Hi, next job: a radio-controlled rescue catamaran for pond sailors. Club members keep getting models stuck in the reeds or drifting with a flat battery, and then somebody has to wade in. We'd build them to order, one owner at a time, about 20 a year. Each owner will look after the boat on the bank with a few hand tools, so motors and electronics have to come out without breaking any joints.

It has to pick up casualties of up to 70 g and bring them home without dropping them. Heavier ones stay afloat and get pushed. It should also feel for sunken cords at least 150 mm under the surface. Reeds leave no room, so it must turn on the spot. Customers want to launch small model planes from it too, up to 100 g. Give them a clear straight run of 400 mm, at least 200 mm above the water. The planes have a thin cord loop at the tail, about 40 mm above whatever they stand on, and pull up to 1 N at full throttle. The boat holds that loop until it's released from the transmitter.

It travels in a car boot with its gear up, so no more than 900 mm long, 400 wide and 400 high, and 2 kg ready to run. It runs on a 7.4 V pack for half an hour, and the pack must come off for charging without opening anything watertight. Expect fresh water, spray and knocks against jetties. If water gets in past the motors it must still float. I want one obvious way to cut all power by hand, and if the radio drops out the motors stop.

# The design

**Lifting over the bow**

The arms set the hardest load, so I start there. They must reach 150 mm under water and lift 70 g clear of it. I hang two 4 mm rods from a cross shaft 72 mm above the water, 96 mm apart in the 124 mm gap between the hulls, so a casualty lies across both. At their lowest they lean 30° ahead of plumb. The hooks are bent 105°, so their tips point upward through the whole 90° of swing. A brass ball on the port tip feels for cords about 180 mm down.

At their worst angle, just below level, the tips are 324 mm out from the shaft. The catch asks 0.07 × 9.81 × 0.324 = 0.22 N m, and the arms and ball bring that to 0.28 N m. A standard metal-gear servo stalls at 1 N m, and I rate it at a third of that. Its 22 mm horn drives a 25 mm crank through a 36 mm link, which multiplies torque by 1.07 at worst and 1.6 at best. That leaves 0.35 N m for steady work.

Stalled, the servo can put 1 × 1.6 = 1.6 N m into the shaft. On the 3.6 mm circle left inside the set-screw flats, that is 16 × 1.6 / (π × 0.0036³) = 175 MPa of shear, or about 300 MPa equivalent. Alloy 7075 yields near 500 MPa and 6061 near 276, so the shaft is 7075. A single snagged arm would see 32 × 1.6 / (π × 0.004³) = 255 MPa in bending, too near 6061's limit, so the arms are 7075 too.

The catch must also stay put. A powered claw at the hooks would hang a 55 g servo at 324 mm and add 0.17 N m, taking the total to 0.45 N m, over the rating and under water. Instead the arms rise to 30° above level, and the catch slides back down them to a plywood stick on a second servo. A ball knob on the stick closes over the port arm with the catch behind it. A spring saver yields at 0.12 N m, which on a lever of about 36 mm is 3.4 N at the ball. That acts 59 mm from the shaft and asks 0.20 N m. With the weights added, the cross shaft needs just under 0.3 N m.

**Pushing, turning and staying up**

One propeller with a rudder steers only while its wash also drives the boat ahead, so it can't turn on the spot. I use a propeller in each hull, 218 mm apart, and steer by unequal thrust. Each is a 30 × 16 mm three-blade, turned through a universal joint by a brushed 360 motor. The winding is a 12 V one that spins 12,500 rpm free, so 7,700 rpm on 7.4 V. Against 24 mN m of stall torque, the 6 mN m I expect when pushing leaves 7,700 × (1 − 6/24) = 5,800 rpm. The motor is rated at 7 mN m. At 1 A it takes 7.4 W and delivers 3.6 W, so nearly 4 W of heat stays in a closed hull. A hotter winding would make that worse.

Each 3 mm stainless shaft runs in two bronze bushes in a greased brass tube. The grease is the seal. An oiler with its plug 10 mm above the waterline tops it up.

Each hull displaces about 0.9 kg at its drawn waterline: 1,885 mm² × 320 mm is 0.6 kg in the parallel length, and bow and run add the rest. I allowed 1,500 g for the boat, but its parts add up to about 1,710 g. With a full catch and a plane aboard it sits some 1 mm deeper than drawn.

A plywood bulkhead closes off the fore part of each hull. Behind the rounded nose alone that is 7,850 mm² × 220 mm = 1.7 litres a side, so the two forward floats give 3.4 kg of lift against a loaded boat of 1.9 kg, with everything aft flooded.

**A runway over the equipment**

The plane needs a clear run, and the deck is full of servos and electronics, so the runway goes above them. Solid side walls would carry it, but they would catch wind and close off the hatches. I use four 8 mm aluminium posts with nine 4 mm braces. For a 1 N load the posts alone are stiff enough: one taking it all would bend 1 × 159³ / (3 × 69,000 × 62) = 0.3 mm. The braces turn a knock against a jetty into push and pull along the tubes, which spares the feet on their 2.5 mm plywood deck.

The ramp is 4 mm foam board, 595 × 290 mm, on spruce ribs. It slopes 1.5° down to the bow, which gives a 100 g plane only 0.03 N, so the plane takes off on its own motor. An aluminium angle guides it.

At the aft end, the plane's loop hangs round a 1.5 mm steel pin, 41 mm above the ramp. The wall ahead of the loop slopes 45° and takes the pull, while the pin only stops the loop riding up. The micro servo therefore meets friction, for which I allow 1 N. Its steady 0.05 N m on a 17 mm horn gives 2.9 N.

**Making twenty, and taking one apart**

Twenty boats a year don't justify steel tools. The hull shells are vacuum-formed ABS, 0.75 mm thick, bonded on 5 mm flanges at the waterline. Sintered nylon hulls would need sealing all over, and formed sheet is watertight as it is. The blunt bows are too deep to draw from sheet, so bows and transoms are sintered PA12 sealed with paint. The same process makes the pod and brackets, and the feet and caps, whose angled sockets would be awkward to machine. Deck and hatches are laser-cut plywood. Tubes are sawn, and small round parts are turned.

Servos, motors, joints, propellers, radio, speed controllers, battery and connectors are bought. The power board and speed controllers sit in the pod between the hulls. Speed controllers, receiver and regulator are to be held by double-sided tape, so that they pull off; the model still has them glued. Motor leads pass through grommets to a plug under each hatch. Leads under the cover have slack for an 80 mm lift. The bow servos' leads run in the open, clear of the arms.

Skeg, motor mount and stern tube go into each lower shell before the hull is closed. Hulls are pegged to the pod and the deck is bonded over all three. The ramp's ribs are screwed on while the posts' glue is wet, which holds the frame square for its braces.

For service, the latch's plug and the aerial come off, four screws free the ramp, and once six more are out and the plugs on deck are parted, the cover lifts straight up. Braces cross above the hatches, so hatch and motor are lifted clear of the deck and slid out sideways beneath them. Each motor sits on a carrier 30 mm wide that passes a 31 mm opening. Two upright screws and one set screw release it. A strut passes 2 to 3 mm beside the line of the outer screws in hatch and carrier, so they take a slim driver. The stern-tube bushes are bonded, so a worn one is a bench job.

**Against the brief**

- Lift 70 g: met on torque, 0.28 N m in the lift and just under 0.3 with the stick shut, against 0.35. Keeping hold of awkward shapes is to be tested.
- Feel 150 mm down: met, about 180 mm.
- Push heavier casualties, and turn on the spot: to be tested.
- Runway: met, against 200 mm of height and 400 of run. The ramp's lowest edge is 228 mm above water, and 447 mm ahead of the latch are clear on both sides of the rail. On top of the ramp, the 8 mm batten that stiffens its fore end would leave only 292 mm to starboard, and its 3 mm tab would lie in the way of a plane that straddles the rail, so both are bonded underneath. The line guide stands 26 mm high at the port edge, so it sits aft of the loop, where no wing passes.
- Hold 1 N: met, as the wall takes it. Its slope lifts the loop against the pin with at most 1 / sin 45° = 1.4 N, 9 mm from the pin's guide. That is 32 × 1.4 × 9 / (π × 1.5³) = 38 MPa, and 316 steel yields near 200. Release by radio: to be tested. The pin clears the loop's gap by only 0.3 mm at full stroke, so the servo's end point needs careful setting.
- Size: met, at about 795 × 334 × 341 mm with the arms up, within 900 × 400 × 400.
- Mass: met, about 1.7 kg of the 2 allowed, though over my own allowance.
- Half an hour: met on charge, as 22 Wh at a 30 W budget is 44 minutes. Motor heat over that time isn't shown. The 1.35 A resettable fuse on each motor holds less when hot, so the run below must also prove that it still carries 1 A.
- Pack off without opening anything: met. Pack and plug sit outside the cover.
- Motors and electronics out with hand tools: met for the motors, and for the electronics only once tape replaces the glue. Two of the regulator's leads pass through silicone, which would have to be renewed each time. Both therefore part at plugs beside the rack, outside the seals, and the regulator's ends draw back through an 8 mm window in the rack's wall. Its third lead parts at the junction on deck.
- Afloat when flooded: met on volume, stern down; how steeply is to be tested. The aft compartments share the pod through open grommets, so they flood together.
- Cut power by hand: met. A red key breaks the battery's positive lead, though it is reached from the side, under the ramp.
- Radio loss: not shown yet. The receiver has a failsafe, which must be set to stop the motors and let the servos hold, then tried by switching the transmitter off.
- Spray and knocks: to be tested, especially the greased seams of the bow servos.

Three weak spots remain. The arms have no brake, so with the key out only gear friction holds them up, and lowered they reach below the skegs the boat stands on. In the car they could sink until their hooks rest on the floor, so a strap from the port fore post, looped behind the brass ball where it can't slip down the arm, holds them up. Post and ball are then some 360 mm apart, so the strap is 800 mm long and closes on itself. Afloat it stays wound on the post. Raised, their hooks stand about 50 mm above the ramp's front edge and 170 mm ahead of it, so the arms must be down for a launch. Motor temperature in the closed hull is still to be measured. A hot motor could burn whoever draws it out, and safe handling is missed until an aluminium strip leads its heat to the wetted shell. The measurement sets the strip's size; how it bears on the motor and still lets it out through the hatch has to be worked out.

The model that follows doesn't have the strips yet. Next:

1. Run both motors for half an hour in closed hulls to size the strips, then again with the strips fitted.
2. Try the strap on a car journey.

Both hold up release, and so do the tests left open above.

design.py (build123d, millimetres) builds the pieces and their assembly, and ends with product, the parts list, where each made piece names the folder of its shop programs. Its other words: bodies: what moves as one, the first standing still; joins: how the copies of a body hold; joints: a tree, each at 0 in the pose drawn; holds_by: the pair that keeps a setting, or hand, or load; stops: copies that meet at the end of a range; loops: pins that close a linkage; cables: drawn only; order: each copy with the way it comes from, and how far; show: about six seconds of the product at work; comes_out: pulls right out; along: threaded on before the wire is fixed; carries: the load of its use; yearly: how many are made in a year; spec: the ratings, loads, sizes and flows of such a product; drives: what moves each axis; tools: tool points with their payload; balances: it walks, flies, swims or balances. Part 1 of 4:

FILE: design.py
"""Radio-controlled rescue catamaran with salvage arms, a grip stick and a launch ramp."""
import functools
import math
from collections import namedtuple

from build123d import *


# x points to port, y aft and z up. The boat floats; z = 0 is the deepest that its hooks reach.
WATERLINE = 200
BOND, WIDE_BOND = 0.1, 0.15  # glue lines; the printed sockets need the wider one
STARBOARD, PORT = -1, 1
SIDES = (STARBOARD, PORT)
UP = (Align.CENTER, Align.CENTER, Align.MIN)
DOWN = (Align.CENTER, Align.CENTER, Align.MAX)
PILOT_D, NYLON_PILOT_D, SMALL_CLEAR, M3_CLEAR = 1.6, 1.8, 2.4, 3.4  # holes for 2 and 2.2 mm screws, and for M3
M2_WASHER_T = 0.3  # under heads and nuts that bear on spruce
INSERT_D, INSERT_L, INSERT_BOSS_D, LEAD_IN = 4, 4, 8, 0.4  # M3 heat-set inserts take the screws that are undone for service

# Hulls. Their own origin lies on the centre line, at the height of the seam and the waterline.
HULL_X, HULL_HALF, FREEBOARD = 109, 47, 66
DRAUGHT = 27  # to the point of the vee
DEADRISE = 0.45  # share of the draught by which the bottom rises to the bilge
FLARE, SHOULDER_R = 3, 6  # draft of both shells in degrees, and the round along the deck
SHELL_WALL = 0.75
SHELL_FRONT, SHELL_AFT, STERN_Y = -188, 258, 272
SEAM_W = 5  # both shells end in a flange, and are bonded face to face along their whole length
SLOPE_Y, SLOPE_FOOT = 230, 11  # the stern slopes from the deck down to a low transom
RUN_Y, RUN_DRAUGHT = 120, 9  # the bottom rises aft to feed the propeller
OPENING_HALF, OPENING_Y, OPENING_R = 30, (-180, 224), 5  # under the deck
OPENING_SHIFT = 3  # inboard, so that the deck laps both its edges by 5
TUBE_SLOT_Y, TUBE_SLOT_L, TUBE_SLOT_W = 200, 32, 10  # it locates the skeg, and through it the motor mount
CONDUIT_Y, CONDUIT_Z, CONDUIT_D = 100, 44, 12  # the motor's leads pass from pod to hull
BULKHEAD_Y, BULKHEAD_T = 20, 1  # it makes the fore part of each hull a closed float
PEG_Y, PEG_Z, PEG_D, PEG_L = (-90, 70), 36, 5, 3  # pegs on the pod locate each hull
BOW_Y, BOW_L, NOSE_Z = -200, 84, 39  # where the bow begins to round, its length from there, the height of its nose
BOW_WALL, SPIGOT_L = 0.8, 7  # of bow and transom
WELL_X, WELL_Y, WELL_DEPTH, SCUPPER_Y = (-18, 33), (-256, -224), 7.5, (-236, -229)  # the upright servo's well and its drain
LEAN = math.tan(math.radians(FLARE))
HULL_TOP = WATERLINE + FREEBOARD

# Deck, hatches, pod and cover.
DECK_T, DECK_HALF, DECK_Y = 2.5, 141, (-190, 232)
GAP_HALF, GAP_END, STERN_GAP_Y = 58, -110, (158, 205)
EAR_Y, EAR_L, EAR_REACH = (-85, 155), 20, 8  # the deck's ears on each hull's shoulder
TONGUE_L = 7  # the deck's tongue between the servo's bearers
WINDOW_HALF, WINDOW_Y = 62, (-66, 136)  # under the cover
DECK_TOP = HULL_TOP + DECK_T
HATCH_Y, HATCH_W, HATCH_L, HATCH_T, HATCH_R, HATCH_PLAY = 115, 44, 140, 2, 5, 0.5
HATCH_CLEAR, HATCH_PITCH, HATCH_SINK = (31, 110), (24, 125), 4
HATCH_FRAME, HATCH_FRAME_T, HATCH_RIM_H, HATCH_STIFFENER_L = (53, 150), 1.2, 4, 104
PLUG_SHELF, PLUG_SHELF_Z = (14, 11), -14  # holds the motor's plug under the hatch's forward end
GASKET_T, GASKET_SET = 2.4, 1.6  # 3/32 inch sponge, free and squeezed
BOSS_D, BOSS_L, BOSS_FLANGE_D, BOSS_HOLE_D = 5, 10.5, 9, 5.6  # blind screw bosses rise through each gasket and set its squeeze
BLOCK_L, BLOCK_W, BLOCK_T, BLOCK_PITCH, BLOCK_PILOT_L = 31, 13, 6, 18, 5  # takes two screws under the deck in blind pilots
POD_WALL, POD_BOTTOM, POD_R = 0.8, WATERLINE + 9, 16
POD_RIB_T, POD_RIB_H, POD_FRAME_Y = 1.2, 4, (-70, 25)
POD_GAP, LAND_Y, LAND_Z, LAND_W = 0.25, (-100, 85), (20, 44), 2  # raised lands set the epoxy's thickness on the formed hulls
POD_PROFILE = [(-112, HULL_TOP), (-150, HULL_TOP - 24), (-100, POD_BOTTOM), (115, POD_BOTTOM), (150, HULL_TOP - 24), (150, HULL_TOP)]  # aft of its nose
POD_FLOOR = POD_BOTTOM + POD_WALL
COVER_Y, COVER_H, COVER_WALL, COVER_EDGE_R = 35, 17, 1.1, 5
COVER_FLANGE, COVER_FOOT, COVER_CROWN = (170, 230, 28), (154, 206, 22), (140, 182, 16)  # width, length, corner radius
COVER_PITCH, COVER_SIDE_X = (116, 214), 81  # its six screws stand close to the wall
COVER_SEAL_W, COVER_SEAL_EAR_D = 3, 8  # its gasket
COVER_Z = DECK_TOP + GASKET_SET
COVER_TOP = COVER_Z + COVER_H

# Drive lines. Sizes along the shaft count aft from the motor's face
MOTOR_Y, MOTOR_Z, SHAFT_TILT = 120, -2.5, 12
MOTOR_D, MOTOR_L, MOTOR_BOSS_D, MOTOR_SHAFT_D, MOTOR_SHAFT_L, MOTOR_PITCH = 27.7, 32.6, 10, 2.3, 12, 16  # 360 size can
MOTOR_TAB_X, MOTOR_TAB_T, MOTOR_TAB_W, MOTOR_TAB_L = 9, 0.5, 2.8, 5
MOTOR_FUSE, MOTOR_FUSE_LEG, FUSE_WIRE_D = (9, 9, 3), 3, 0.6
CARRIER_T, CARRIER_HALF, CARRIER_SCREW_X, CARRIER_SCREW_Y = 3, 15, 11.5, 136  # it passes through the hatch with its motor
SEAT_Y, SEAT_Z, SEAT_KEY_Y, SEAT_KEY_HALF, SEAT_KEY_H = (119, 141), -16, 130, 5, 1.5  # the carrier's forked foot passes the coupling and stops on the key
MOUNT_AFT, MOUNT_BOSS_D, MOUNT_BOSS_L, PAD_T = 196, 10.5, 12, 1.5
OILER_AT, OILER_TOP, OILER_D, OIL_HOLE_D, OIL_GALLERY = 44, 10, 6, 2, (8.3, 4)  # the oiler's plug stands above the waterline
JOINT_AT, JOINT_D, JOINT_L, JOINT_SCREW = 4, 9, 23, 3.5
PROP_SHAFT_AT, PROP_SHAFT_D, PROP_SHAFT_L, PROP_THREAD_L, FLAT_DEPTH = 18, 3, 125, 13, 0.4
WASHER_T, NUT_T, END_PLAY = 0.5, 2.4, 0.2
TUBE_D, TUBE_WALL, TUBE_L = 6, 0.5, 100
TUBE_SEAT_D, TUBE_SEAT_L, TUBE_BUSH_D, TUBE_BUSH_BORE, TUBE_BUSH_L, TUBE_FLANGE_D, FLANGE_T = 5.2, 8, 5.15, 3.05, 7, 8, 1
TUBE_AT = JOINT_AT + JOINT_L + WASHER_T + END_PLAY + FLANGE_T
PROP_NUT_AT = TUBE_AT + TUBE_L + FLANGE_T + END_PLAY + WASHER_T
# When the boat pushes, a propeller and its greased shaft take 6 mN m at 5800 rpm.
PROP_D, PROP_PITCH, PROP_HUB_D, PROP_HUB_L = 30, 16, 7, 11
SKEG_FRONT, SKEG_HALF, SKEG_T, SKEG_SLEEVE_D = 178, 9, 2.5, 9
HEEL_Y, HEEL_Z = 230, -50  # ashore the boat stands on its skegs, with the blades 4 clear

# Standard 40 x 20 and micro 23 x 12 servos, to their makers' sizes. The origin lies on the output's axis, under the lugs.
Servo = namedtuple("Servo", "length width span lug_t pitch rows hole up down axis boss_d boss_h gear_d spline_d spline_h teeth screw horn_t boot")
STANDARD = Servo(40.4, 20, 54.5, 2.5, 49.5, (-5, 5), 4.4, 10, 26.7, 10.1, 13, 1.6, 10, 5.9, 3.8, 25, 3, 2, 1.5)
MICRO = Servo(22.8, 12.2, 32.3, 2.5, 27.8, (0,), 2, 6.8, 15.9, 6.1, 11.6, 4, 5.6, 4.8, 3, 21, 2, 1.5, 0.3)
HORN_CAP, LEAD_UP = 1.2, 4  # the horn's hub over the spline; the lead over the case's bottom
BOOT_W, LABEL_DEPTH = 4.4, 0.3  # the lead's boot, and the label's panel in each side
CASE_PLAY, LEAD_NOTCH = 0.5, (2.5, 5)  # a servo's window is that much larger than its case, and notched for the lead
LUG_PAD_T, LUG_PAD_D, EYELET_BORE, EYELET_D, EYELET_FLANGE = 1, 6.5, 3, 3.6, (5.5, 0.3)  # a standard servo's mounting grommets and eyelets
SERVO_PILOT_D, SERVO_PILOT_L = 2.2, 9.5  # for its 2.9 mm screws

# Salvage arms and their linkage.
ARM_POSE, ARM_SWING = 30, 90  # ahead of plumb at their deepest; raised, they slope 30 degrees back to the grip
SHAFT_Y, SHAFT_Z, SHAFT_D, SHAFT_L = -218, WATERLINE + 72, 4, 152
ARM_X, ARM_D, ARM_TAIL, ARM_OFFSET = (-56, 40), 4, 18, 5
ARM_L, HOOK_R, HOOK_ANGLE, HOOK_L = 300, 25, 105, 20  # the hooks under water, whose tips rise at every depth
WEIGHT_D, WEIGHT_L, WEIGHT_BORE_L = 9.5, 8.5, 5  # the sounding weight feels for cords down to 180 under water
HUB_D, HUB_BACK, HUB_L, SLIP_D = 10, 6, 17.5, 4.1
COLLAR_D, COLLAR_T = 11, 6
CRANK_R, CRANK_HUB_D, CRANK_W, CRANK_T, CRANK_LEAD = 25, 12, 6, 6, 62  # it stands CRANK_LEAD ahead of the arms' tails
ARM_SERVO_X, ARM_SERVO_Y, ARM_HORN_R, ARM_HORN_T = -96, -245, 22, 3
LINK_L, BALL_D, BALL_NECK, LINK_EYE_D, LINK_T = 36, 4.8, 4, 7.4, 2.4  # the shaft gets 1.07 to 1.6 times the servo's torque
LINK_SHANK_D, LINK_SHANK, LINK_ROD_L = 4, (5.5, 14), 22  # a steel M2 rod joins its two ends
BEARER_W, BEARER_H, BEARER_FRONT, OUTER_BEARER_AFT, INNER_BEARER_AFT, REBATE_R = 8, 20, -259, -8, -100, 2.5
BRACKET_T, BRACKET_BOSS_D, BRACKET_SCREW_Y, BRACKET_SCREW_Z = 7, 11, (-205, -183), 10
BUSH_D, BUSH_PRESS, BUSH_L, BUSH_FLANGE_D = 6, 0.06, 6, 8  # crank and collar keep the flanges on their seats

# Grip stick and the port bow's woodwork.
GRIP_X, GRIP_Y, GRIP_Z, GRIP_POSE = 69.6, -242, HULL_TOP + 12, 30
GRIP_OPEN, GRIP_SHUT, GRIP_END = -35, 44, 45  # from its pose; shut, the ball lies on the raised port arm
SAVER_D, SAVER_GIVE, SAVER_SINK = 16, 45, 0.3  # the servo saver's spring yields at 0.12 N m, which asks 0.3 N m of the arms
STICK_T, STICK_W, STICK_UP, STICK_DOWN, STICK_BOLT_R, STICK_HOLE_D = 6, 12, 68, 36, 14, 6.5
STICK_STEP_AT, STICK_STEP = 19, 3
STICK_LOBE_D, GRIP_BALL_AHEAD = 14, 9  # the ball overhangs the stick's edge, and shuts the catch in behind it
GRIP_BALL_R, GRIP_BALL_D, GRIP_BALL_H, GRIP_BALL_TAP_L, M5_CLEAR = 42, 20, 18, 9.1, 5.5  # DIN 319 C20; its screw
BRACKET_FOOT_X, BRACKET_FOOT_Y, BRACKET_TOE_X, BRACKET_TOE_T = 99, -171, 88, 4.5
BRACKET_RAIL_H, BRACKET_ARM_H = 6, 11  # over the servo, and from the servo to the foot
PLATE_FRONT, PLATE_OUT = -281, 150
SPAR_W, SPAR_H, EDGE_STICK_L, EDGE_STICK_SKEW, CROSS_STICK_X = 8, 6, 200, 4, (81, 141)

POST_X, POST_Y, POST_D, POST_WALL = 105, (-140, 216), 8, 0.35
FORE_POST_L, AFT_POST_L = 153, 159
FOOT_T, FOOT_FLOOR, FOOT_H = 3, 1.5, 30  # its socket holds the post upright
FOOT_X, FOOT_Y, FOOT_SCREW_X, FOOT_SCREW_Y = (-7, 19.5), (-18, 8), 7, -14  # x runs inboard on the fore feet and outboard on the aft ones
AFT_PAD_X, AFT_PAD_Y, AFT_PAD_T = (92, DECK_HALF), (196, DECK_Y[1]), 3  # the deck is doubled under the aft feet
BRACE_D, BRACE_WALL, BRACE_TAIL = 4, 0.35, 6
COLUMN_D, SLEEVE_D, SLEEVE_L, SOCKET_FLOOR = 10.5, 6.6, 9, 1
NEAR, FAR = 7, 11.2  # a brace's distance from the post's axis
CROSS_SLOPE, SIDE_SLOPE, STRUT_SLOPE = 30, 22, 15
CROSS_Z, SIDE_Z, STRUT_Z, TIE_Z = (DECK_TOP + h for h in (27, 14.5, 19, 12))  # where each starts
SHOE_Y = -268
FORE_CAP_L, AFT_CAP_L, CAP_REACH = 45, 22, 10
FORK_AFT, FORK_L, FORK_WALL, FORK_BOSS_T = 14, 9, 2, 5  # each cap's fork takes the ramp's rib on one screw

# Ramp. Its own origin lies on its top face, over the boat's origin.
RAMP_Z, RAMP_SLOPE, RAMP_T = WATERLINE + 236, 1.5, 4
RAMP_EDGE = [(117, -295), (145, -182), (145, 275), (127, 300)]
RIB_T, RIB_H, LONG_RIB_Y, CROSS_RIB_Y, CROSS_RIB_L = 5, 10, (-270, 280), (55, 185), 260
RIB_X = POST_X - CAP_REACH - RIB_T / 2
RAIL_H, RAIL_W, RAIL_T, RAIL_FRONT = 20, 10, 1, -288
BATTEN_X, BATTEN_Y, BATTEN_W, BATTEN_H = -32, (-275, -140), 10, 8
TAB_Y, TAB_L, TAB_W, TAB_T = -166, 54, 24, 3
GUIDE_X, GUIDE_SEAT, GUIDE_D, GUIDE_H, GUIDE_TIP_D, GUIDE_TIP_H, GUIDE_PIN_Z = 158, -2, 12, 20, 7, 8, 14.5
GUIDE_PIN_D, GUIDE_PIN_L, GUIDE_TAP_L = 4, 30, 6

# Latch, in the ramp's frame.
PEDESTAL_X, PEDESTAL_Y, PEDESTAL_H = (-24, 6), (168, 250), 26
LATCH_X, LATCH_Y, LATCH_Z = -18.3, 202, 19.5
LATCH_HORN_R, LATCH_SHUT, LATCH_SWING = 17, 20, 50  # shut, the horn leans forward by LATCH_SHUT
NOTCH_Z, LUG_RELIEF, LUG_WEB_T, LUG_BOLT_CLEAR = 13, 2, 6.5, 2.2  # the servo is bolted through a web
CHANNEL_Y, CHANNEL_W, CHANNEL_H, CHANNEL_IN, CHANNEL_FLOOR, CHANNEL_R = (152, 262), 25, 22, 13, 6, 2
CATCH_Y, LOOP_GAP_Y, LOOP_FLOOR, WALL_H, STOP_T = 160, (171, 176), 10, 19, 6  # the catch wall slopes 45 degrees, so that the loop rides out
CHANNEL_LID_T, CHANNEL_LID_FRONT, DRIVER_HOLE_D, CLEAT = 2, 180, 5, (8, 12, 12)
CHANNEL_SCREW_X, CHANNEL_SCREW_Y, CHANNEL_PILOT_L = -1, (232.5, 243), 9
SLIDER_L, SLIDER_H, SLIDER_X, SLIDER_WING_T, SLIDER_LIFT, PIN_Z = 18, 12.4, (-2.8, 6.2), 3.5, 0.3, 41
PIN_D, PIN_L, PIN_TIP_Y, PIN_HOLE_D, CATCH_HOLE_D, FORK_W = 1.5, 41, 162, 2, 3, 2.5
DOWEL_D, DOWEL_L, DOWEL_OVER, DOWEL_TIP, DOWEL_HEAD = 2, 6, 2.15, 0.6, (3.5, 1.2)  # ISO 8746 grooved pin
FORK_Y = LATCH_Y - LATCH_HORN_R * math.sin(math.radians(LATCH_SHUT))
PIN_STROKE = LATCH_Y - FORK_Y + LATCH_HORN_R * math.sin(math.radians(LATCH_SWING - LATCH_SHUT))
BAY_Y = (FORK_Y - SLIDER_L / 2 - END_PLAY, FORK_Y + SLIDER_L / 2 + PIN_STROKE + END_PLAY)

# Equipment on the cover.
RACK_X, RACK_Y, RACK_WALL, SHELF_H = (-33, 25), (20, 97), 1, 20
TRUNK_X, TRUNK_AFT, TRUNK_H, TRUNK_HOLE = (-33, 16), 124, 44, (-6, 110)
BATTERY_PLUG_X, BATTERY_PLUG_Z = 14, 22  # outside the cover, so that the pack comes off for charging
BATTERY, BATTERY_X, BATTERY_Y, TRAY_T, STRAP_W, STRAP_T = (31, 72, 42), 43, 57, 3, 15, 1
REGULATOR, REGULATOR_X = (43, 30, 16), -9
REGULATOR_PLUG_AT, RECEIVER_PLUG_AT = (-40, 62), (74.5, 11)  # on the cover and on the rack's starboard wall, outside the seals
PLUG_WINDOWS, PLUG_WINDOW_Z = ((52, 60), (89, 96)), (2, 17)  # in that wall; half a plug passes each
ARM_STRAP_D, ARM_STRAP_Z = 34, 60  # wound on the port fore post, over its foot
RADIO_H, RADIO_R, LID_T, RADIO_POST_D = 30, 3, 1.2, 5.5
RADIO_RIB_X, RADIO_RIB = (-27, 0, 12), (1.5, 1)
RADIO_Y, MOUTH_X, MOUTH_Z = (RACK_Y[0], RACK_Y[1] - 0.2), (-14, 6), 13  # a grommet in each end wall
RECEIVER, RECEIVER_Y, PLUG_PITCH, PLUG_L, PLUG_Z = (24, 30, 15), 75, 2.54, 12, 11
AERIAL_AT, AERIAL_HOLE_D = (-8, 68), 2
KEY_AT, KEY_SOCKET_D, KEY_SOCKET_L, KEY_FLANGE_T, KEY_NOSE, KEY_GRIP = (41, -10), 12, 12, 1.5, (8, 4, 7), (11, 7, 28)
SPOOL_AT, SPOOL_D, SPOOL_FLANGE_D, LINE_D, COILS = (-59, 102), 30, 38, 7, 4
JUNCTION, JUNCTION_AT = (24, 20, 14), (99, 16)
BLUE_PLUG, BLUE_PLUG_AT = (22, 16, 9), (-99, -44)
Y_PLUG, Y_PLUG_AT = (12, 12, 7), (-96, -204)
LEAD_PLUG, GRIP_PLUG_AT = (9, 26, 4.5), (126, -150)
EXTENSION, EXTENSION_AFT, EXTENSION_Z, EXTENSION_TILT, EXTENSION_YAW = (6, 50, 11), 14, WATERLINE + 187, 25, 25
BAND_W, BAND_T, BAND_HEAD = 2.5, 1, (3.6, 5, 4.7)  # cable tie

BOARD, BOARD_R, BOARD_Y, BOARD_PITCH, BOARD_HOLE_D, BOARD_LIFT = (72, 56, 1.6), 2, -15, (64, 48), 2.4, 6
XT30, XT30_PITCH, XT30_PIN_D = (10.2, 5.2, 20), 5, 1.6
# Each connector's place on the board and its turn; plus lies at its own -x.
CONNECTORS = {"battery": (20, 15, 90), "key": (8, -17, 180), "starboard": (-24, 15, 90), "port": (0, 15, 90), "regulator": (-12, 15, 90)}
ESC, ESC_X, ESC_Y, ESC_PLUG_X = (26, 36, 11), 30, 58, 8
GROMMET_T, GROMMET_WALL, GROMMET_OD, TRUNK_HOLE_D, TRUNK_GROMMET_OD = 2, 2, 16, 16, 21
BOARD_Z = POD_FLOOR + BOARD_LIFT


# ---------------------------------------------------------------- helpers

def mid(span):
    return (span[0] + span[1]) / 2


def extent(span):
    return span[1] - span[0]


def grid(pitch, y=0.0):
    return [(i * pitch[0] / 2, y + j * pitch[1] / 2) for j in SIDES for i in SIDES]


def facing(point, direction):
    """A place whose z axis points along direction."""
    return Plane(point, z_dir=direction).location


def station(y):
    """The plane across the boat at y: x to port, z up, facing forward."""
    return Plane.XZ.offset(-y)


def slab(x, y, z):
    """A box between three pairs of limits."""
    return Solid.make_box(extent(x), extent(y), extent(z), Plane((x[0], y[0], z[0])))


def patch(x, y, radius=0.0):
    """A rectangle between two pairs of limits."""
    with BuildSketch(mode=Mode.PRIVATE) as sketch:
        with Locations((mid(x), mid(y))):
            Rectangle(extent(x), extent(y))
        if radius:
            fillet(sketch.vertices(), radius)
    return sketch.sketch


def plate(outline, thickness, holes=(), hole_d=0.0):
    with BuildPart() as part:
        extrude(outline, amount=thickness, dir=(0, 0, 1))
        if holes:
            with Locations(*holes):
                Cylinder(hole_d / 2, thickness, align=UP, mode=Mode.SUBTRACT)
    return part.part


def turned(profile):
    """A solid of revolution about z from (radius, z) corners."""
    with BuildPart() as part:
        with BuildSketch(Plane.XZ):
            Polygon(*profile, align=None)
        revolve(axis=Axis.Z)
    return part.part


def tube(d, wall, length):
    with BuildPart() as part:
        with BuildSketch():
            Circle(d / 2)
            Circle(d / 2 - wall, mode=Mode.SUBTRACT)
        extrude(amount=length)
    return part.part


def spar(length):
    with BuildPart() as part:
        Box(length, SPAR_W, SPAR_H, align=(Align.MIN, Align.CENTER, Align.CENTER))
    return part.part


def module(size, radius=1.5):
    """A potted or sleeved unit that stands on z = 0."""
    with BuildPart() as part:
        Box(*size, align=UP)
        fillet(part.edges(), radius)
    return part.part


# ---------------------------------------------------------------- hulls

def topsides(half, top, base=0.0, shoulder=0.0, inset=0.0):
    """A hull's section above its widest line, smaller by inset."""
    half, top = half - inset, top - inset
    head = half - (top - base) * LEAN
    with BuildSketch(mode=Mode.PRIVATE) as section:
        Polygon((-half, base), (half, base), (head, top), (-head, top), align=None)
        if shoulder:
            fillet(section.vertices().group_by(Axis.Y)[-1], shoulder - inset)
    return section.sketch


def bilge(half, bottom, base=0.0, inset=0.0):
    """A hull's section below its widest line: a shallow vee with round bilges and keel, smaller by inset."""
    depth = base - bottom
    rise = DEADRISE * depth / half
    turn = bottom + DEADRISE * depth + inset * (math.hypot(1, rise) - rise)
    beam, waist = half - inset, half - inset - (base - turn) * LEAN
    with BuildSketch(mode=Mode.PRIVATE) as section:
        Polygon((beam, base), (-beam, base), (-waist, turn), (0, bottom + inset * math.hypot(1, rise)), (waist, turn), align=None)
        fillet(section.vertices().group_by(Axis.Y)[1], 0.6 * depth - inset)
        fillet(section.vertices().sort_by(Axis.Y)[0], 0.8 * half - inset)
    return section.sketch


def hull_section(half=HULL_HALF, top=FREEBOARD, widest=0.0, bottom=-DRAUGHT, shoulder=SHOULDER_R, inset=0.0):
    with BuildSketch(mode=Mode.PRIVATE) as section:
        add(topsides(half, top, widest, shoulder, inset))
        add(bilge(half, bottom, widest, inset))
    return section.sketch


def draught_at(y):
    return DRAUGHT - (DRAUGHT - RUN_DRAUGHT) * (max(y - RUN_Y, 0) / (STERN_Y - RUN_Y)) ** 2


@functools.cache
def upper_body(inset=0.0, past=0.0):
    """The hull above the seam, smaller by inset, and running on by past at its ends and under the seam."""
    slope, skirt = math.atan2(FREEBOARD - SLOPE_FOOT, STERN_Y - SLOPE_Y), 30
    with BuildPart(mode=Mode.PRIVATE) as body:
        with BuildSketch(station(SHELL_FRONT - past)):
            add(topsides(HULL_HALF + skirt * LEAN, FREEBOARD, -skirt, inset=inset))
        extrude(amount=2 * (SHELL_FRONT - STERN_Y))
        split(bisect_by=Plane((0, SLOPE_Y, FREEBOARD), z_dir=(0, math.sin(slope), math.cos(slope))).offset(-inset), keep=Keep.BOTTOM)
        fillet([e for e in body.edges() if e.center().Z > 0 and e.center().Y > SHELL_FRONT], SHOULDER_R - inset)
        add(slab((-HULL_X, HULL_X), (SHELL_FRONT - past, STERN_Y + past), (-past, 2 * FREEBOARD)), mode=Mode.INTERSECT)
    return body.part


@functools.cache
def lower_body(inset=0.0, past=0.0):
    """The hull below the seam, smaller by inset, and running on by past at its ends and over the seam."""
    with BuildPart(mode=Mode.PRIVATE) as body:
        for k in range(5):
            y = RUN_Y + (STERN_Y + past - RUN_Y) * k / 4
            with BuildSketch(station(y)):
                add(bilge(HULL_HALF, -draught_at(y), inset=inset))
        loft()
        extrude(body.faces().sort_by(Axis.Y)[0], amount=RUN_Y - SHELL_FRONT + past)
        if past:
            extrude(patch((inset - HULL_HALF, HULL_HALF - inset), (SHELL_FRONT - past, STERN_Y + past)), amount=past)
    return body.part


@functools.cache
def bow_body(inset=0.0):
    """Blunt and full in plan, flat on top, with an elliptical forefoot."""
    with BuildPart(mode=Mode.PRIVATE) as body:
        for k in range(13):
            turn = math.radians(82 * k / 12)
            s, c = math.sin(turn), math.cos(turn)
            with BuildSketch(station(BOW_Y - (BOW_L - inset) * s)):
                add(hull_section(half=HULL_HALF * c ** 0.45, top=NOSE_Z + (FREEBOARD - NOSE_Z) * math.sqrt(1 - s ** 10),
                                 widest=NOSE_Z * s * s * (3 - 2 * s), bottom=NOSE_Z - (NOSE_Z + DRAUGHT) * c,
                                 shoulder=SHOULDER_R * (1 + 2 * s * s * c), inset=inset))
        loft()
        extrude(body.faces().sort_by(Axis.Y)[-1], amount=SHELL_FRONT - BOW_Y)
    return body.part


def opening_span(side):
    return (-side * OPENING_SHIFT - OPENING_HALF, -side * OPENING_SHIFT + OPENING_HALF)


def conduit_mouth(side):
    """On a hull's inboard side, facing the pod."""
    return facing((-side * (HULL_HALF - CONDUIT_Z * LEAN), CONDUIT_Y, CONDUIT_Z), (-side, 0, LEAN))


def pegs(side):
    """Where the pod's pegs enter a hull's inboard side."""
    return [facing((-side * (HULL_HALF - PEG_Z * LEAN), y, PEG_Z), (side, 0, 0)) for y in PEG_Y]


def trim_lines(z):
    """A shell stops a glue line short of the seam, the deck, the bow and the transom."""
    return slab((-HULL_X, HULL_X), (SHELL_FRONT + BOND, SHELL_AFT - BOND), z)


def seam_flange(z):
    return slab((-HULL_HALF - SEAM_W, HULL_HALF + SEAM_W), (SHELL_FRONT, SHELL_AFT), (z, z + SHELL_WALL))


def upper_shell(side):
    with BuildPart() as shell:
        add(upper_body())
        add(seam_flange(BOND))
        add(upper_body(SHELL_WALL, 1), mode=Mode.SUBTRACT)
        add(trim_lines((BOND, FREEBOARD - BOND)), mode=Mode.INTERSECT)
        with BuildSketch(Plane.XY.offset(FREEBOARD)):
            add(patch(opening_span(side), OPENING_Y, OPENING_R))
        extrude(amount=-2 * SHELL_WALL, mode=Mode.SUBTRACT)
        with Locations(conduit_mouth(side)):
            Cylinder(CONDUIT_D / 2, 6 * SHELL_WALL, mode=Mode.SUBTRACT)
        with Locations(*pegs(side)):
            Cylinder(PEG_D / 2 + WIDE_BOND, 6 * SHELL_WALL, mode=Mode.SUBTRACT)
    return shell.part


def make_starboard_upper_shell():
    return upper_shell(STARBOARD)


def make_port_upper_shell():
    return upper_shell(PORT)


def tube_slot_outline(inset=0.0):
    with BuildSketch(mode=Mode.PRIVATE) as outline:
        with Locations((0, TUBE_SLOT_Y)):
            SlotOverall(TUBE_SLOT_L - 2 * inset, TUBE_SLOT_W - 2 * inset, rotation=90)
    return outline.sketch


def make_lower_shell():
    with BuildPart() as shell:
        add(lower_body())
        add(seam_flange(-SHELL_WALL))
        add(lower_body(SHELL_WALL, 1), mode=Mode.SUBTRACT)
        add(trim_lines((-2 * DRAUGHT, 0)), mode=Mode.INTERSECT)
        extrude(tube_slot_outline(), amount=-DRAUGHT, mode=Mode.SUBTRACT)
    return shell.part


@functools.cache
def make_port_bow():
    """The blunt nose is too deep to draw from sheet: it is a cap of its own, bonded into both shells."""
    with BuildPart() as bow:
        add(bow_body())
        add(bow_body(BOW_WALL), mode=Mode.SUBTRACT)
        for y, inset, length in ((SHELL_FRONT, SHELL_WALL / 2, 3), (SHELL_FRONT + SPIGOT_L, SHELL_WALL + BOND, SPIGOT_L)):
            with BuildSketch(station(y)):
                add(hull_section(inset=inset))
                add(hull_section(inset=SHELL_WALL + BOND + BOW_WALL), mode=Mode.SUBTRACT)
            extrude(amount=length)
    return bow.part


def make_starboard_bow():
    floor, well = FREEBOARD - WELL_DEPTH, patch(WELL_X, WELL_Y, 0.5) + patch((0, HULL_HALF), SCUPPER_Y)
    with BuildPart() as bow:
        add(make_port_bow())
        with BuildSketch(Plane.XY.offset(floor - BOW_WALL)):
            add(well)
            offset(amount=BOW_WALL)
        tray = extrude(amount=2 * WELL_DEPTH, mode=Mode.PRIVATE)
        add(tray & bow_body(BOW_WALL / 2))
        with BuildSketch(Plane.XY.offset(floor)):
            add(well)
        extrude(amount=2 * WELL_DEPTH, mode=Mode.SUBTRACT)
    return bow.part


def make_bulkhead():
    """Its tongue rises through the shell's opening to the deck."""
    left, right = opening_span(PORT)
    with BuildSketch() as outline:
        add(hull_section(inset=SHELL_WALL + BOND))
        add(patch((left + BOND, right - BOND), (0, FREEBOARD - BOND)))
    return plate(outline.sketch, BULKHEAD_T)


def stern_body(inset, y):
    """Both halves of the hull between two stations, smaller by inset."""
    return (upper_body(inset) + lower_body(inset)) & slab((-HULL_X, HULL_X), y, (-HULL_X, HULL_X))


def make_transom():
    """A cap over the stern, with a spigot that is bonded into both shells."""
    spigot, shoulder = SHELL_WALL + BOND, SHELL_AFT + 2 * BOW_WALL
    with BuildPart() as transom:
        add(stern_body(0, (SHELL_AFT, STERN_Y)))
        add(stern_body(spigot, (SHELL_AFT - SPIGOT_L, SHELL_AFT)))
        add(stern_body(BOW_WALL, (shoulder, STERN_Y - BOW_WALL)), mode=Mode.SUBTRACT)
        add(stern_body(spigot + BOW_WALL, (SHELL_AFT - SPIGOT_L, shoulder)), mode=Mode.SUBTRACT)
    return transom.part


# ---------------------------------------------------------------- deck, pod and cover

POSTS = [(side * POST_X, y) for y in POST_Y for side in SIDES]
FOOT_WAYS = [side * end for end in SIDES for side in SIDES]
BLOCK_SCREWS = [(side * BLOCK_PITCH / 2, 0) for side in SIDES]
FOOT_BLOCKS = [(x + way * FOOT_SCREW_X, y + FOOT_SCREW_Y) for (x, y), way in zip(POSTS, FOOT_WAYS)]
FORE_SCREWS, AFT_SCREWS = ([(x + dx, y) for x, y in blocks for dx, dy in BLOCK_SCREWS] for blocks in (FOOT_BLOCKS[:2], FOOT_BLOCKS[2:]))
BRACKET_SCREWS = [(BRACKET_FOOT_X + side * BLOCK_PITCH / 2, BRACKET_FOOT_Y) for side in SIDES]
DECK_SCREWS = FORE_SCREWS + BRACKET_SCREWS
COVER_SCREWS = grid(COVER_PITCH, COVER_Y) + [(side * COVER_SIDE_X, COVER_Y) for side in SIDES]


def window_outline():
    return patch((-WINDOW_HALF, WINDOW_HALF), WINDOW_Y, 8)


def deck_outline():
    with BuildSketch() as outline:
        add(patch((-DECK_HALF, DECK_HALF), DECK_Y))
        add(patch((-GAP_HALF, GAP_HALF), (2 * DECK_Y[0], GAP_END)), mode=Mode.SUBTRACT)
        fillet(outline.vertices(), 2)
        with Locations(*[(0, y) for y in EAR_Y]):
            RectangleRounded(2 * (DECK_HALF + EAR_REACH), EAR_L, 2)
        with Locations(((OUTER_BEARER_X + INNER_BEARER_X) / 2, DECK_Y[0])):
            RectangleRounded(STANDARD.pitch - BEARER_W - 2 * BOND, 2 * TONGUE_L, 2)
        add(patch((-GAP_HALF, GAP_HALF), STERN_GAP_Y, 2), mode=Mode.SUBTRACT)
        add(window_outline(), mode=Mode.SUBTRACT)
        with Locations(*[(side * HULL_X, HATCH_Y) for side in SIDES]):
            RectangleRounded(HATCH_W, HATCH_L, HATCH_R, mode=Mode.SUBTRACT)
    return outline.sketch


def make_deck():
    with BuildPart() as deck:
        add(plate(deck_outline(), DECK_T, DECK_SCREWS + AFT_SCREWS, PILOT_D))
        with Locations(*COVER_SCREWS):
            Cylinder(BOSS_HOLE_D / 2, DECK_T, align=UP, mode=Mode.SUBTRACT)
    return deck.part


def make_foot_pad():
    return plate(patch(AFT_PAD_X, AFT_PAD_Y, 2), AFT_PAD_T, AFT_SCREWS[2:], SMALL_CLEAR)


def make_stern_beam():
    return spar(2 * AFT_PAD_X[0])


def hatch_outline(size=(HATCH_W - HATCH_PLAY, HATCH_L - HATCH_PLAY), ring=False):
    with BuildSketch(mode=Mode.PRIVATE) as outline:
        RectangleRounded(*size, HATCH_R)
        if ring:
            RectangleRounded(*HATCH_CLEAR, HATCH_R, mode=Mode.SUBTRACT)
    return outline.sketch


def make_hatch():
    with BuildPart() as hatch:
        extrude(hatch_outline(), amount=HATCH_T)
        with Locations(*[(x, y, HATCH_T) for x, y in grid(HATCH_PITCH)]):
            CounterSinkHole(SMALL_CLEAR / 2, HATCH_SINK / 2, counter_sink_angle=90)
    return hatch.part


def make_hatch_stiffener():
    """Keeps the hatch flat on its gasket between the screws."""
    return spar(HATCH_STIFFENER_L)


def make_hatch_gasket():
    return plate(hatch_outline(ring=True), GASKET_T, grid(HATCH_PITCH), BOSS_D)


def make_hatch_frame():
    """A ledge under the deck, with a rim round its opening, a boss for each screw and a shelf for the motor's plug."""
    across, front = (-PLUG_SHELF[0] / 2, PLUG_SHELF[0] / 2), -HATCH_CLEAR[1] / 2
    with BuildPart() as frame:
        extrude(hatch_outline(HATCH_FRAME, ring=True), amount=-HATCH_FRAME_T)
        with BuildSketch():
            RectangleRounded(*(v + 2 * HATCH_FRAME_T for v in HATCH_CLEAR), HATCH_R + HATCH_FRAME_T)
            RectangleRounded(*HATCH_CLEAR, HATCH_R, mode=Mode.SUBTRACT)
        extrude(amount=-HATCH_RIM_H)
        add(slab(across, (front - HATCH_FRAME_T, front), (PLUG_SHELF_Z, 0)))
        add(slab(across, (front - HATCH_FRAME_T, front + PLUG_SHELF[1]), (PLUG_SHELF_Z - HATCH_FRAME_T, PLUG_SHELF_Z)))
        with Locations(*[(x, y, GASKET_SET) for x, y in grid(HATCH_PITCH)]):
            Cylinder(BOSS_D / 2, BOSS_L, align=DOWN)
            Cylinder(PILOT_D / 2, BOSS_L - HATCH_FRAME_T, align=DOWN, mode=Mode.SUBTRACT)
    return frame.part


def make_screw_block():
    with BuildPart() as block:
        extrude(patch((-BLOCK_L / 2, BLOCK_L / 2), (-BLOCK_W / 2, BLOCK_W / 2), 6), amount=BLOCK_T)
        with Locations(*[(x, y, BLOCK_T) for x, y in BLOCK_SCREWS]):
            Hole(PILOT_D / 2, BLOCK_PILOT_L)
    return block.part


def make_cover_boss():
    """Its flange is bonded under the deck, and its top carries the cover."""
    with BuildPart() as boss:
        Cylinder(BOSS_FLANGE_D / 2, 2 * POD_WALL, align=DOWN)
        with Locations((0, 0, DECK_T + GASKET_SET)):
            Cylinder(BOSS_D / 2, BOSS_L, align=DOWN)
            Cylinder(NYLON_PILOT_D / 2, BOSS_L - HATCH_FRAME_T, align=DOWN, mode=Mode.SUBTRACT)
    return boss.part


def pod_body(inset=0.0, gap=POD_GAP):
    """Its sides lean out as the hulls' sides lean in."""
    half = HULL_X - HULL_HALF - gap - inset
    with BuildPart(mode=Mode.PRIVATE) as body:
        with BuildSketch(Plane.YZ) as profile:
            Polygon(*POD_PROFILE, align=None)
            fillet([v for v in profile.vertices() if v.Y < HULL_TOP - 1], POD_R)
            if inset:
                offset(amount=-inset)
        extrude(amount=HULL_X, both=True)
        with BuildSketch(Plane.XZ):
            flare = 2 * FREEBOARD * LEAN
            Polygon((-half, WATERLINE), (half, WATERLINE), (half + flare, HULL_TOP + FREEBOARD), (-half - flare, HULL_TOP + FREEBOARD), align=None)
        extrude(amount=STERN_Y, both=True, mode=Mode.INTERSECT)
    return body.part


def make_pod():
    with BuildPart() as pod:
        add(pod_body())
        add(pod_body(POD_WALL), mode=Mode.SUBTRACT)
        for z in LAND_Z:
            add((pod_body(gap=BOND) & slab((-HULL_X, HULL_X), LAND_Y, (WATERLINE + z, WATERLINE + z + LAND_W))) - pod_body(POD_WALL / 2))
        lining, ribs_z = pod_body(POD_WALL / 2) - pod_body(POD_WALL + POD_RIB_H), (WATERLINE, HULL_TOP - 2 * POD_RIB_H)
        add(lining & slab((-POD_RIB_T / 2, POD_RIB_T / 2), DECK_Y, ribs_z))
        for y in POD_FRAME_Y:
            add(lining & slab((-HULL_X, HULL_X), (y, y + POD_RIB_T), ribs_z))
        with BuildSketch(Plane.XY.offset(HULL_TOP)):
            add(window_outline())
        extrude(amount=-2 * POD_WALL, mode=Mode.SUBTRACT)
        with Locations(*[(x, y, HULL_TOP) for x, y in COVER_SCREWS[:4]]):
            Cylinder(BOSS_D / 2, 4 * POD_WALL, mode=Mode.SUBTRACT)
            add(make_cover_boss())
        with Locations(*[(x, y, POD_FLOOR) for x, y in grid(BOARD_PITCH, BOARD_Y)]):
            Cylinder(3, BOARD_LIFT, align=UP)
            Cylinder(NYLON_PILOT_D / 2, BOARD_LIFT, align=UP, mode=Mode.SUBTRACT)
        with BuildSketch(Plane.XY.offset(POD_FLOOR)):  # rims that locate the speed controllers
            with Locations(*[(side * ESC_X, ESC_Y) for side in SIDES]):
                Rectangle(ESC[0] + 3, ESC[1] + 3)
                Rectangle(ESC[0] + 0.6, ESC[1] + 0.6, mode=Mode.SUBTRACT)
        extrude(amount=2)
        with Locations(*[HULLS[side] * conduit_mouth(side) for side in SIDES]):
            Cylinder(CONDUIT_D / 2, 6 * POD_WALL, mode=Mode.SUBTRACT)
        with Locations(*[HULLS[side] * place * Pos(0, 0, -POD_GAP - POD_WALL / 2) for side in SIDES for place in pegs(side)]):
            add(turned([(0, 0), (PEG_D / 2, 0), (PEG_D / 2, PEG_L - 2 * LEAD_IN), (PEG_D / 2 - 2 * LEAD_IN, PEG_L), (0, PEG_L)]))
    return pod.part


def cover_outline(size=COVER_FLANGE, inset=0.0):
    width, length, radius = size
    return patch((inset - width / 2, width / 2 - inset), (COVER_Y + inset - length / 2, COVER_Y + length / 2 - inset), radius - inset)


def cover_body(inset=0.0):
    with BuildPart(mode=Mode.PRIVATE) as body:
        for size, z in ((COVER_FOOT, COVER_WALL), (COVER_CROWN, COVER_H)):
            with BuildSketch(Plane.XY.offset(z - inset)):
                add(cover_outline(size, 0.6 * inset))
        loft(ruled=True)
        fillet(body.edges().group_by(Axis.Z)[-1], COVER_EDGE_R - inset)
    return body.part


def make_cover():
    with BuildPart() as cover:
        add(plate(cover_outline(), COVER_WALL, COVER_SCREWS, SMALL_CLEAR))
        add(cover_body())
        add(cover_body(COVER_WALL), mode=Mode.SUBTRACT)
        for place, d in ((KEY_AT, KEY_SOCKET_D), (TRUNK_HOLE, TRUNK_HOLE_D)):
            with Locations(place):
                Cylinder(d / 2, COVER_H, align=UP, mode=Mode.SUBTRACT)
    return cover.part


def make_cover_gasket():
    """A narrow ring along the foot of the cover's wall, where the flange is stiff, with an ear round each boss."""
    with BuildSketch() as outline:
        add(cover_outline(COVER_FOOT, -COVER_SEAL_W))
        with Locations(*COVER_SCREWS):
            Circle(COVER_SEAL_EAR_D / 2)
        add(cover_outline(COVER_FOOT), mode=Mode.SUBTRACT)
    return plate(outline.sketch, GASKET_T, COVER_SCREWS, BOSS_D)


# ---------------------------------------------------------------- drive lines

HULLS = {side: Pos(side * HULL_X, 0, WATERLINE) for side in SIDES}
DRIVE = Pos(0, MOTOR_Y, MOTOR_Z) * Rot(-90 - SHAFT_TILT, 0, 0)  # z runs aft along the shaft, and -y points up


CARRIER_SCREWS = [(side * CARRIER_SCREW_X, CARRIER_SCREW_Y) for side in SIDES]
OILER = (DRIVE * Pos(0, 0, OILER_AT)).position


def bore(d, length):
    """A hole from z = 0 to length with a lead-in at each end, to be subtracted."""
    r = d / 2
    return turned([(0, 0), (r + LEAD_IN, 0), (r, LEAD_IN), (r, length - LEAD_IN), (r + LEAD_IN, length), (0, length)])


def make_motor_mount():
    """Bonded into the hull's vee, with its tail round the skeg's plug. It has the carrier's seat, the stern tube's boss and the oiler."""
    boss_at, web = OILER_AT - MOUNT_BOSS_L / 2, (-SKEG_T / 2, SKEG_T / 2)
    with BuildPart() as mount:
        with BuildSketch(Plane.XY.offset(-DRAUGHT)):
            add(patch((-CARRIER_HALF, CARRIER_HALF), SEAT_Y, 2))
            add(patch((-SKEG_HALF, SKEG_HALF), (SEAT_Y[0], MOUNT_AFT), 2))
            add(tube_slot_outline(), mode=Mode.SUBTRACT)
        extrude(amount=DRAUGHT + SEAT_Z)
        add(lower_body(SHELL_WALL + PAD_T), mode=Mode.SUBTRACT)
        add(slab((-CARRIER_HALF + 2, CARRIER_HALF - 2), (SEAT_Y[0], SEAT_Y[0] + SKEG_T), (-DRAUGHT, SEAT_Z)))
        add(slab(web, (SEAT_KEY_Y, OILER.Y), (-DRAUGHT, SEAT_Z + SEAT_KEY_H)))
        add(slab((-SEAT_KEY_HALF, SEAT_KEY_HALF), (SEAT_KEY_Y, SEAT_KEY_Y + SKEG_T), (-DRAUGHT, SEAT_Z + SEAT_KEY_H)))
        with Locations(*[(x, y, SEAT_Z) for x, y in CARRIER_SCREWS]):
            Cylinder(INSERT_BOSS_D / 2, DRAUGHT + SEAT_Z, align=DOWN)
            Cylinder(INSERT_D / 2, INSERT_L + 1, align=DOWN, mode=Mode.SUBTRACT)
        with BuildSketch(Plane(DRIVE).offset(boss_at)):
            Circle(MOUNT_BOSS_D / 2)
            add(patch(web, (0, DRAUGHT)))
        extrude(amount=MOUNT_BOSS_L)
        add(slab((-HULL_HALF, HULL_HALF), (0, STERN_Y), (-2 * DRAUGHT, -5)) - lower_body(SHELL_WALL + BOND), mode=Mode.SUBTRACT)
        with Locations(OILER):
            Cylinder(OILER_D / 2, OILER_TOP - OILER.Z, align=UP)
            Cylinder(SERVO_PILOT_D / 2, OILER_TOP - OILER.Z, align=UP, mode=Mode.SUBTRACT)
        with Locations(DRIVE * Pos(0, 0, boss_at)):
            add(bore(TUBE_D + 2 * WIDE_BOND, MOUNT_BOSS_L), mode=Mode.SUBTRACT)
        with Locations(DRIVE * Pos(0, 0, OILER_AT)):
            Cylinder(OIL_GALLERY[0] / 2, OIL_GALLERY[1], mode=Mode.SUBTRACT)
    return mount.part


def make_motor_carrier():
    """The motor is screwed to it on the bench; two upright screws under the hatch hold it on the mount."""
    with BuildPart() as carrier:
        with BuildSketch(Plane(DRIVE)):
            Circle(CARRIER_HALF)
            add(patch((-CARRIER_HALF, CARRIER_HALF), (0, DRAUGHT)))
        extrude(amount=CARRIER_T)
        with BuildSketch(Plane.YZ.offset(CARRIER_HALF - PAD_T)):
            Polygon((MOTOR_Y + 1, MOTOR_Z - 1), (SEAT_Y[0], SEAT_Z), (CARRIER_SCREW_Y - 1, SEAT_Z), align=None)
        mirror(extrude(amount=PAD_T, dir=(1, 0, 0)), Plane.YZ)
        split(bisect_by=Plane.XY.offset(SEAT_Z))
        with BuildSketch(Plane.XY.offset(SEAT_Z)) as foot:
            add(patch((-CARRIER_HALF, CARRIER_HALF), SEAT_Y))
            add(patch((-SEAT_KEY_HALF - WIDE_BOND, SEAT_KEY_HALF + WIDE_BOND), (SEAT_KEY_Y - WIDE_BOND, SEAT_Y[1])), mode=Mode.SUBTRACT)
            chamfer(foot.vertices().group_by(Axis.Y)[-1], 1)
            with Locations(*CARRIER_SCREWS):
                Circle(M3_CLEAR / 2, mode=Mode.SUBTRACT)
        extrude(amount=CARRIER_T)
        with Locations(DRIVE):
            add(bore(MOTOR_BOSS_D + 2 * BOND, CARRIER_T), mode=Mode.SUBTRACT)
            with GridLocations(MOTOR_PITCH, 0, 2, 1):
                Cylinder(1.4, 4 * CARRIER_T, mode=Mode.SUBTRACT)
    return carrier.part


def make_skeg():
    """Plugs the slot in the bottom, carries the stern tube's outer end, and reaches below the propeller."""
    tube_end, sleeve_at = TUBE_AT + TUBE_L, TUBE_SLOT_Y - TUBE_SLOT_L / 2 - MOTOR_Y + 4
    with BuildPart() as skeg:
        add(slab((-SKEG_HALF, SKEG_HALF), (SKEG_FRONT, HEEL_Y), (-2 * DRAUGHT, -5)) & lower_body(-PAD_T))
        with BuildSketch(Plane.YZ):
            Polygon((SKEG_FRONT + 6, -5), (SKEG_FRONT + 6, 3 - DRAUGHT), (HEEL_Y, HEEL_Z), (STERN_Y, HEEL_Z), (STERN_Y, -5), align=None)
        extrude(amount=SKEG_T / 2, both=True)
        with Locations(DRIVE * Pos(0, 0, sleeve_at)):
            Cylinder(SKEG_SLEEVE_D / 2, TUBE_L, align=UP)
        split(bisect_by=Plane(DRIVE).offset(tube_end), keep=Keep.BOTTOM)
        add(lower_body(-BOND, 5), mode=Mode.SUBTRACT)
        plug = extrude(tube_slot_outline(BOND), amount=-DRAUGHT, mode=Mode.PRIVATE) & lower_body(-PAD_T / 2)
        add(split(plug, Plane(DRIVE * Rot(90, 0, 0)).offset(SKEG_SLEEVE_D / 2), Keep.BOTTOM, mode=Mode.PRIVATE))
        with Locations(DRIVE):
            add(bore(TUBE_D + 2 * WIDE_BOND, tube_end), mode=Mode.SUBTRACT)
    return skeg.part


def make_stern_tube():
    """Grease between its bushes seals the shaft, and is topped up through the oiler."""
    with BuildPart() as part:
        add(tube(TUBE_D, TUBE_WALL, TUBE_L))
        with Locations(Pos(0, 0, TUBE_L), Rot(180, 0, 0)):
            Cylinder(TUBE_SEAT_D / 2, TUBE_SEAT_L, align=DOWN, mode=Mode.SUBTRACT)
        with Locations(facing((0, 0, OILER_AT - TUBE_AT), (0, -1, 0))):
            Cylinder(OIL_HOLE_D / 2, TUBE_D, align=UP, mode=Mode.SUBTRACT)
    return part.part


def bush_profile(bore, d, length, flange_d):
    """The flange stands on z = 0 and the body rises from it, with a lead-in."""
    top = FLANGE_T + length
    return [(bore / 2, 0), (flange_d / 2, 0), (flange_d / 2, FLANGE_T), (d / 2, FLANGE_T), (d / 2, top - 0.6), (d / 2 - 0.3, top), (bore / 2, top)]


TUBE_BUSH_PROFILE = bush_profile(TUBE_BUSH_BORE, TUBE_BUSH_D, TUBE_BUSH_L, TUBE_FLANGE_D)


def make_tube_bush():
    return turned(TUBE_BUSH_PROFILE)


PROP_FLAT = (2.5, 8.5)

def make_propeller_shaft():
    with BuildPart() as shaft:
        Cylinder(PROP_SHAFT_D / 2, PROP_SHAFT_L, align=UP)
        chamfer(shaft.edges().filter_by(GeomType.CIRCLE), 0.3)
        add(slab((-PROP_SHAFT_D, PROP_SHAFT_D), (-PROP_SHAFT_D, FLAT_DEPTH - PROP_SHAFT_D / 2), PROP_FLAT), mode=Mode.SUBTRACT)
    return shaft.part


def make_motor():
    with BuildPart() as motor:
        Cylinder(MOTOR_D / 2, MOTOR_L, align=DOWN)
        fillet(motor.edges().filter_by(GeomType.CIRCLE), 1)
        Cylinder(MOTOR_BOSS_D / 2, 2, align=UP)
        Cylinder(MOTOR_SHAFT_D / 2 + 0.02, 6, mode=Mode.SUBTRACT)
        with GridLocations(MOTOR_PITCH, 0, 2, 1):
            Cylinder(1.25, 4, align=DOWN, mode=Mode.SUBTRACT)
        with Locations((0, 0, -MOTOR_L)):
            Cylinder(MOTOR_BOSS_D / 2, 1.5, align=DOWN)
            with GridLocations(2 * MOTOR_TAB_X, 0, 2, 1):
                Box(MOTOR_TAB_T, MOTOR_TAB_W, MOTOR_TAB_L, align=DOWN)
        with Locations(*[(0, side * MOTOR_D / 2, -MOTOR_L + 10) for side in SIDES]):
            Box(9, 3, 5, mode=Mode.SUBTRACT)  # cooling windows
    return motor.part


def make_motor_shaft():
    with BuildPart() as shaft:
        with Locations((0, 0, -2.9)):
            Cylinder(MOTOR_SHAFT_D / 2, MOTOR_SHAFT_L + 2.9, align=UP)
        chamfer(shaft.edges().sort_by(Axis.Z)[-1], 0.2)
    return shaft.part


def make_motor_capacitor():
    with BuildPart() as capacitor:
        Box(7, 6, 2.5)
        fillet(capacitor.edges(), 1)
        Cylinder(0.3, 2 * MOTOR_TAB_X - MOTOR_TAB_T, rotation=(0, 90, 0))
    return capacitor.part


def make_motor_fuse():
    """It stands on one of the motor's tabs, where it carries the winding's own current whatever the throttle."""
    with BuildPart() as fuse:
        with Locations((0, -MOTOR_FUSE_LEG - MOTOR_FUSE[1] / 2)):
            Box(*MOTOR_FUSE)
            fillet(fuse.edges(), 1)
            Cylinder(FUSE_WIRE_D / 2, MOTOR_FUSE[1] + 2 * MOTOR_FUSE_LEG, rotation=(90, 0, 0))
        Cylinder(FUSE_WIRE_D / 2 + 0.1, MOTOR_TAB_L - 0.5)  # the tinned end that lies along the tab
    return fuse.part


def make_universal_joint():
    with BuildPart() as joint:
        Cylinder(JOINT_D / 2, JOINT_L, align=UP)
        for turn, z in ((0, -1.6), (90, 1.6)):  # the gaps between the two yokes
            with Locations(Location((0, 0, JOINT_L / 2 + z), (0, 0, turn))):
                with GridLocations(JOINT_D, 0, 2, 1):
                    Box(JOINT_D / 2, JOINT_D, 1.2, mode=Mode.SUBTRACT)
        Cylinder(MOTOR_SHAFT_D / 2, MOTOR_SHAFT_L - JOINT_AT + 0.5, align=UP, mode=Mode.SUBTRACT)
        with Locations((0, 0, PROP_SHAFT_AT - JOINT_AT)):
            Cylinder(PROP_SHAFT_D / 2, JOINT_L, align=UP, mode=Mode.SUBTRACT)
        with Locations(*[facing((0, 0, z), (0, -1, 0)) for z in (JOINT_SCREW, JOINT_L - JOINT_SCREW)]):
            Cylinder(1.5, JOINT_D, align=UP, mode=Mode.SUBTRACT)
    return joint.part


@functools.cache
def make_left_hand_propeller():
    with BuildPart() as blade:
        for share, chord, thickness in ((0.15, 6, 1.4), (0.42, 10, 1.1), (0.68, 11.5, 0.9), (0.88, 9, 0.7), (0.99, 3.5, 0.5)):
            r = share * PROP_D / 2
            with BuildSketch(Plane.YZ.offset(r)):
                with Locations((0, PROP_HUB_L / 2)):
                    Ellipse(chord / 2, thickness / 2, rotation=-math.degrees(math.atan2(PROP_PITCH, 2 * math.pi * r)))
        loft()
    with BuildPart() as part:
        add(turned([(0, 0), (PROP_HUB_D / 2, 0), (PROP_HUB_D / 2, PROP_HUB_L), (1, PROP_HUB_L + 5), (0, PROP_HUB_L + 5)]))
        with PolarLocations(0, 3):
            add(blade.part)
        Cylinder(PROP_SHAFT_D / 2, PROP_HUB_L, align=UP, mode=Mode.SUBTRACT)
    return part.part


def make_right_hand_propeller():
    return mirror(make_left_hand_propeller(), Plane.XZ)


# ---------------------------------------------------------------- servos

def lug_holes(servo):
    return [(servo.axis - servo.length / 2 + end * servo.pitch / 2, row) for end in SIDES for row in servo.rows]


def horn_face(servo):
    return servo.up + servo.boss_h + servo.spline_h + HORN_CAP


def servo_case(servo):
    ends = (servo.axis - servo.length, servo.axis)
    with BuildPart() as case:
        with BuildSketch(Plane.XY.offset(-servo.down)):
            add(patch(ends, (-servo.width / 2, servo.width / 2), 1))
        extrude(amount=servo.down + servo.up)
        top = case.edges().group_by(Axis.Z)[-1].sort_by(Axis.X)[0].center()
        with Locations(Location(top, (0, -25, 0))):  # the gear cover slopes down over the motor
            Box(servo.length, 2 * servo.width, 1.1 * (servo.up - servo.lug_t), mode=Mode.SUBTRACT)
        for z in (-0.15 * servo.down, -0.85 * servo.down):  # seams between lid, middle and floor
            with BuildSketch(Plane.XY.offset(z)):
                with Locations((mid(ends), 0)):
                    Rectangle(servo.length + 1, servo.width + 1)
                    RectangleRounded(servo.length - 0.5, servo.width - 0.5, 1, mode=Mode.SUBTRACT)
            extrude(amount=0.3, mode=Mode.SUBTRACT)
        with Locations(*[(mid(ends), side * servo.width / 2, -servo.down / 2) for side in SIDES]):
            Box(0.85 * servo.length, 2 * LABEL_DEPTH, 0.6 * servo.down, mode=Mode.SUBTRACT)
        with Locations((mid(ends), 0, -servo.down)):  # the case's four screws
            with GridLocations(servo.length - 5, servo.width - 5, 2, 2):
                Cylinder(1.6, 0.8, align=UP, mode=Mode.SUBTRACT)
                Cylinder(1.3, 0.8, align=UP)
        with Locations((servo.axis, 0, LEAD_UP - servo.down)):
            Box(2 * servo.boot, BOOT_W, BOOT_W)
        with BuildSketch():
            with Locations((mid(ends), 0)):
                RectangleRounded(servo.span, servo.width, 1.5)
            with Locations(*lug_holes(servo)):
                Circle(servo.hole / 2, mode=Mode.SUBTRACT)
        extrude(amount=servo.lug_t)
        with Locations((0, 0, servo.up)):
            Cylinder(servo.boss_d / 2, servo.boss_h, align=UP)
            with Locations((-servo.boss_d / 2 - 0.15 * servo.gear_d, 0)):
                Cylinder(servo.gear_d / 2, servo.boss_h, align=UP)
        with Locations((0, 0, servo.up + servo.boss_h)):
            Cylinder(servo.spline_d / 2 + 0.2, 2, align=DOWN, mode=Mode.SUBTRACT)
    return case.part


def servo_output(servo):
    top = horn_face(servo) - HORN_CAP
    with BuildPart() as output:
        with Locations((0, 0, top)):
            Cylinder(servo.spline_d / 2, servo.spline_h + 2, align=DOWN)
            Hole(servo.screw / 2, servo.spline_h + 1)
            with PolarLocations(servo.spline_d / 2, servo.teeth):  # between the teeth
                Box(0.1 * servo.spline_d, 1.3 * servo.spline_d / servo.teeth, servo.spline_h - 0.4, align=DOWN, mode=Mode.SUBTRACT)
    return output.part


def horn_blade(servo, radius, arms, hole_d):
    """Arms along x, with a hole at radius."""
    root = servo.spline_d / 2 + 0.2
    with BuildSketch(mode=Mode.PRIVATE) as blade:
        with PolarLocations(0, arms):
            Polygon((0, -root), (radius, -2.2), (radius, 2.2), (0, root), align=None)
        with PolarLocations(radius, arms):
            Circle(2.2)
            Circle(hole_d / 2, mode=Mode.SUBTRACT)
    return blade.sketch


def horn_hub_r(servo):
    return servo.spline_d / 2 + HORN_CAP


def servo_horn(servo, radius, hole_d, thickness):
    face = horn_face(servo)
    under = face - servo.horn_t
    with BuildPart() as horn:
        with BuildSketch(Plane.XY.offset(under)):
            add(horn_blade(servo, radius, 1, hole_d))
            Circle(horn_hub_r(servo))
        extrude(amount=thickness)
        with Locations((0, 0, face)):
            Cylinder(horn_hub_r(servo), servo.spline_h + HORN_CAP - 0.5, align=DOWN)
            Cylinder(servo.screw, thickness, align=UP, mode=Mode.SUBTRACT)
            Hole(servo.screw / 2 + 0.1)
        with Locations((0, 0, face - HORN_CAP)):
            Cylinder(servo.spline_d / 2, servo.spline_h, align=DOWN, mode=Mode.SUBTRACT)
    return horn.part


def make_bow_servo():
    return servo_case(STANDARD)


def make_bow_servo_output():
    return servo_output(STANDARD)


def make_lug_grommet():
    bore, waist, rim, top = EYELET_D / 2, STANDARD.hole / 2, LUG_PAD_D / 2, STANDARD.lug_t
    low = EYELET_FLANGE[1] - LUG_PAD_T
    return turned([(bore, low), (rim, low), (rim, 0), (waist, 0), (waist, top), (rim, top), (rim, top + LUG_PAD_T), (bore, top + LUG_PAD_T)])
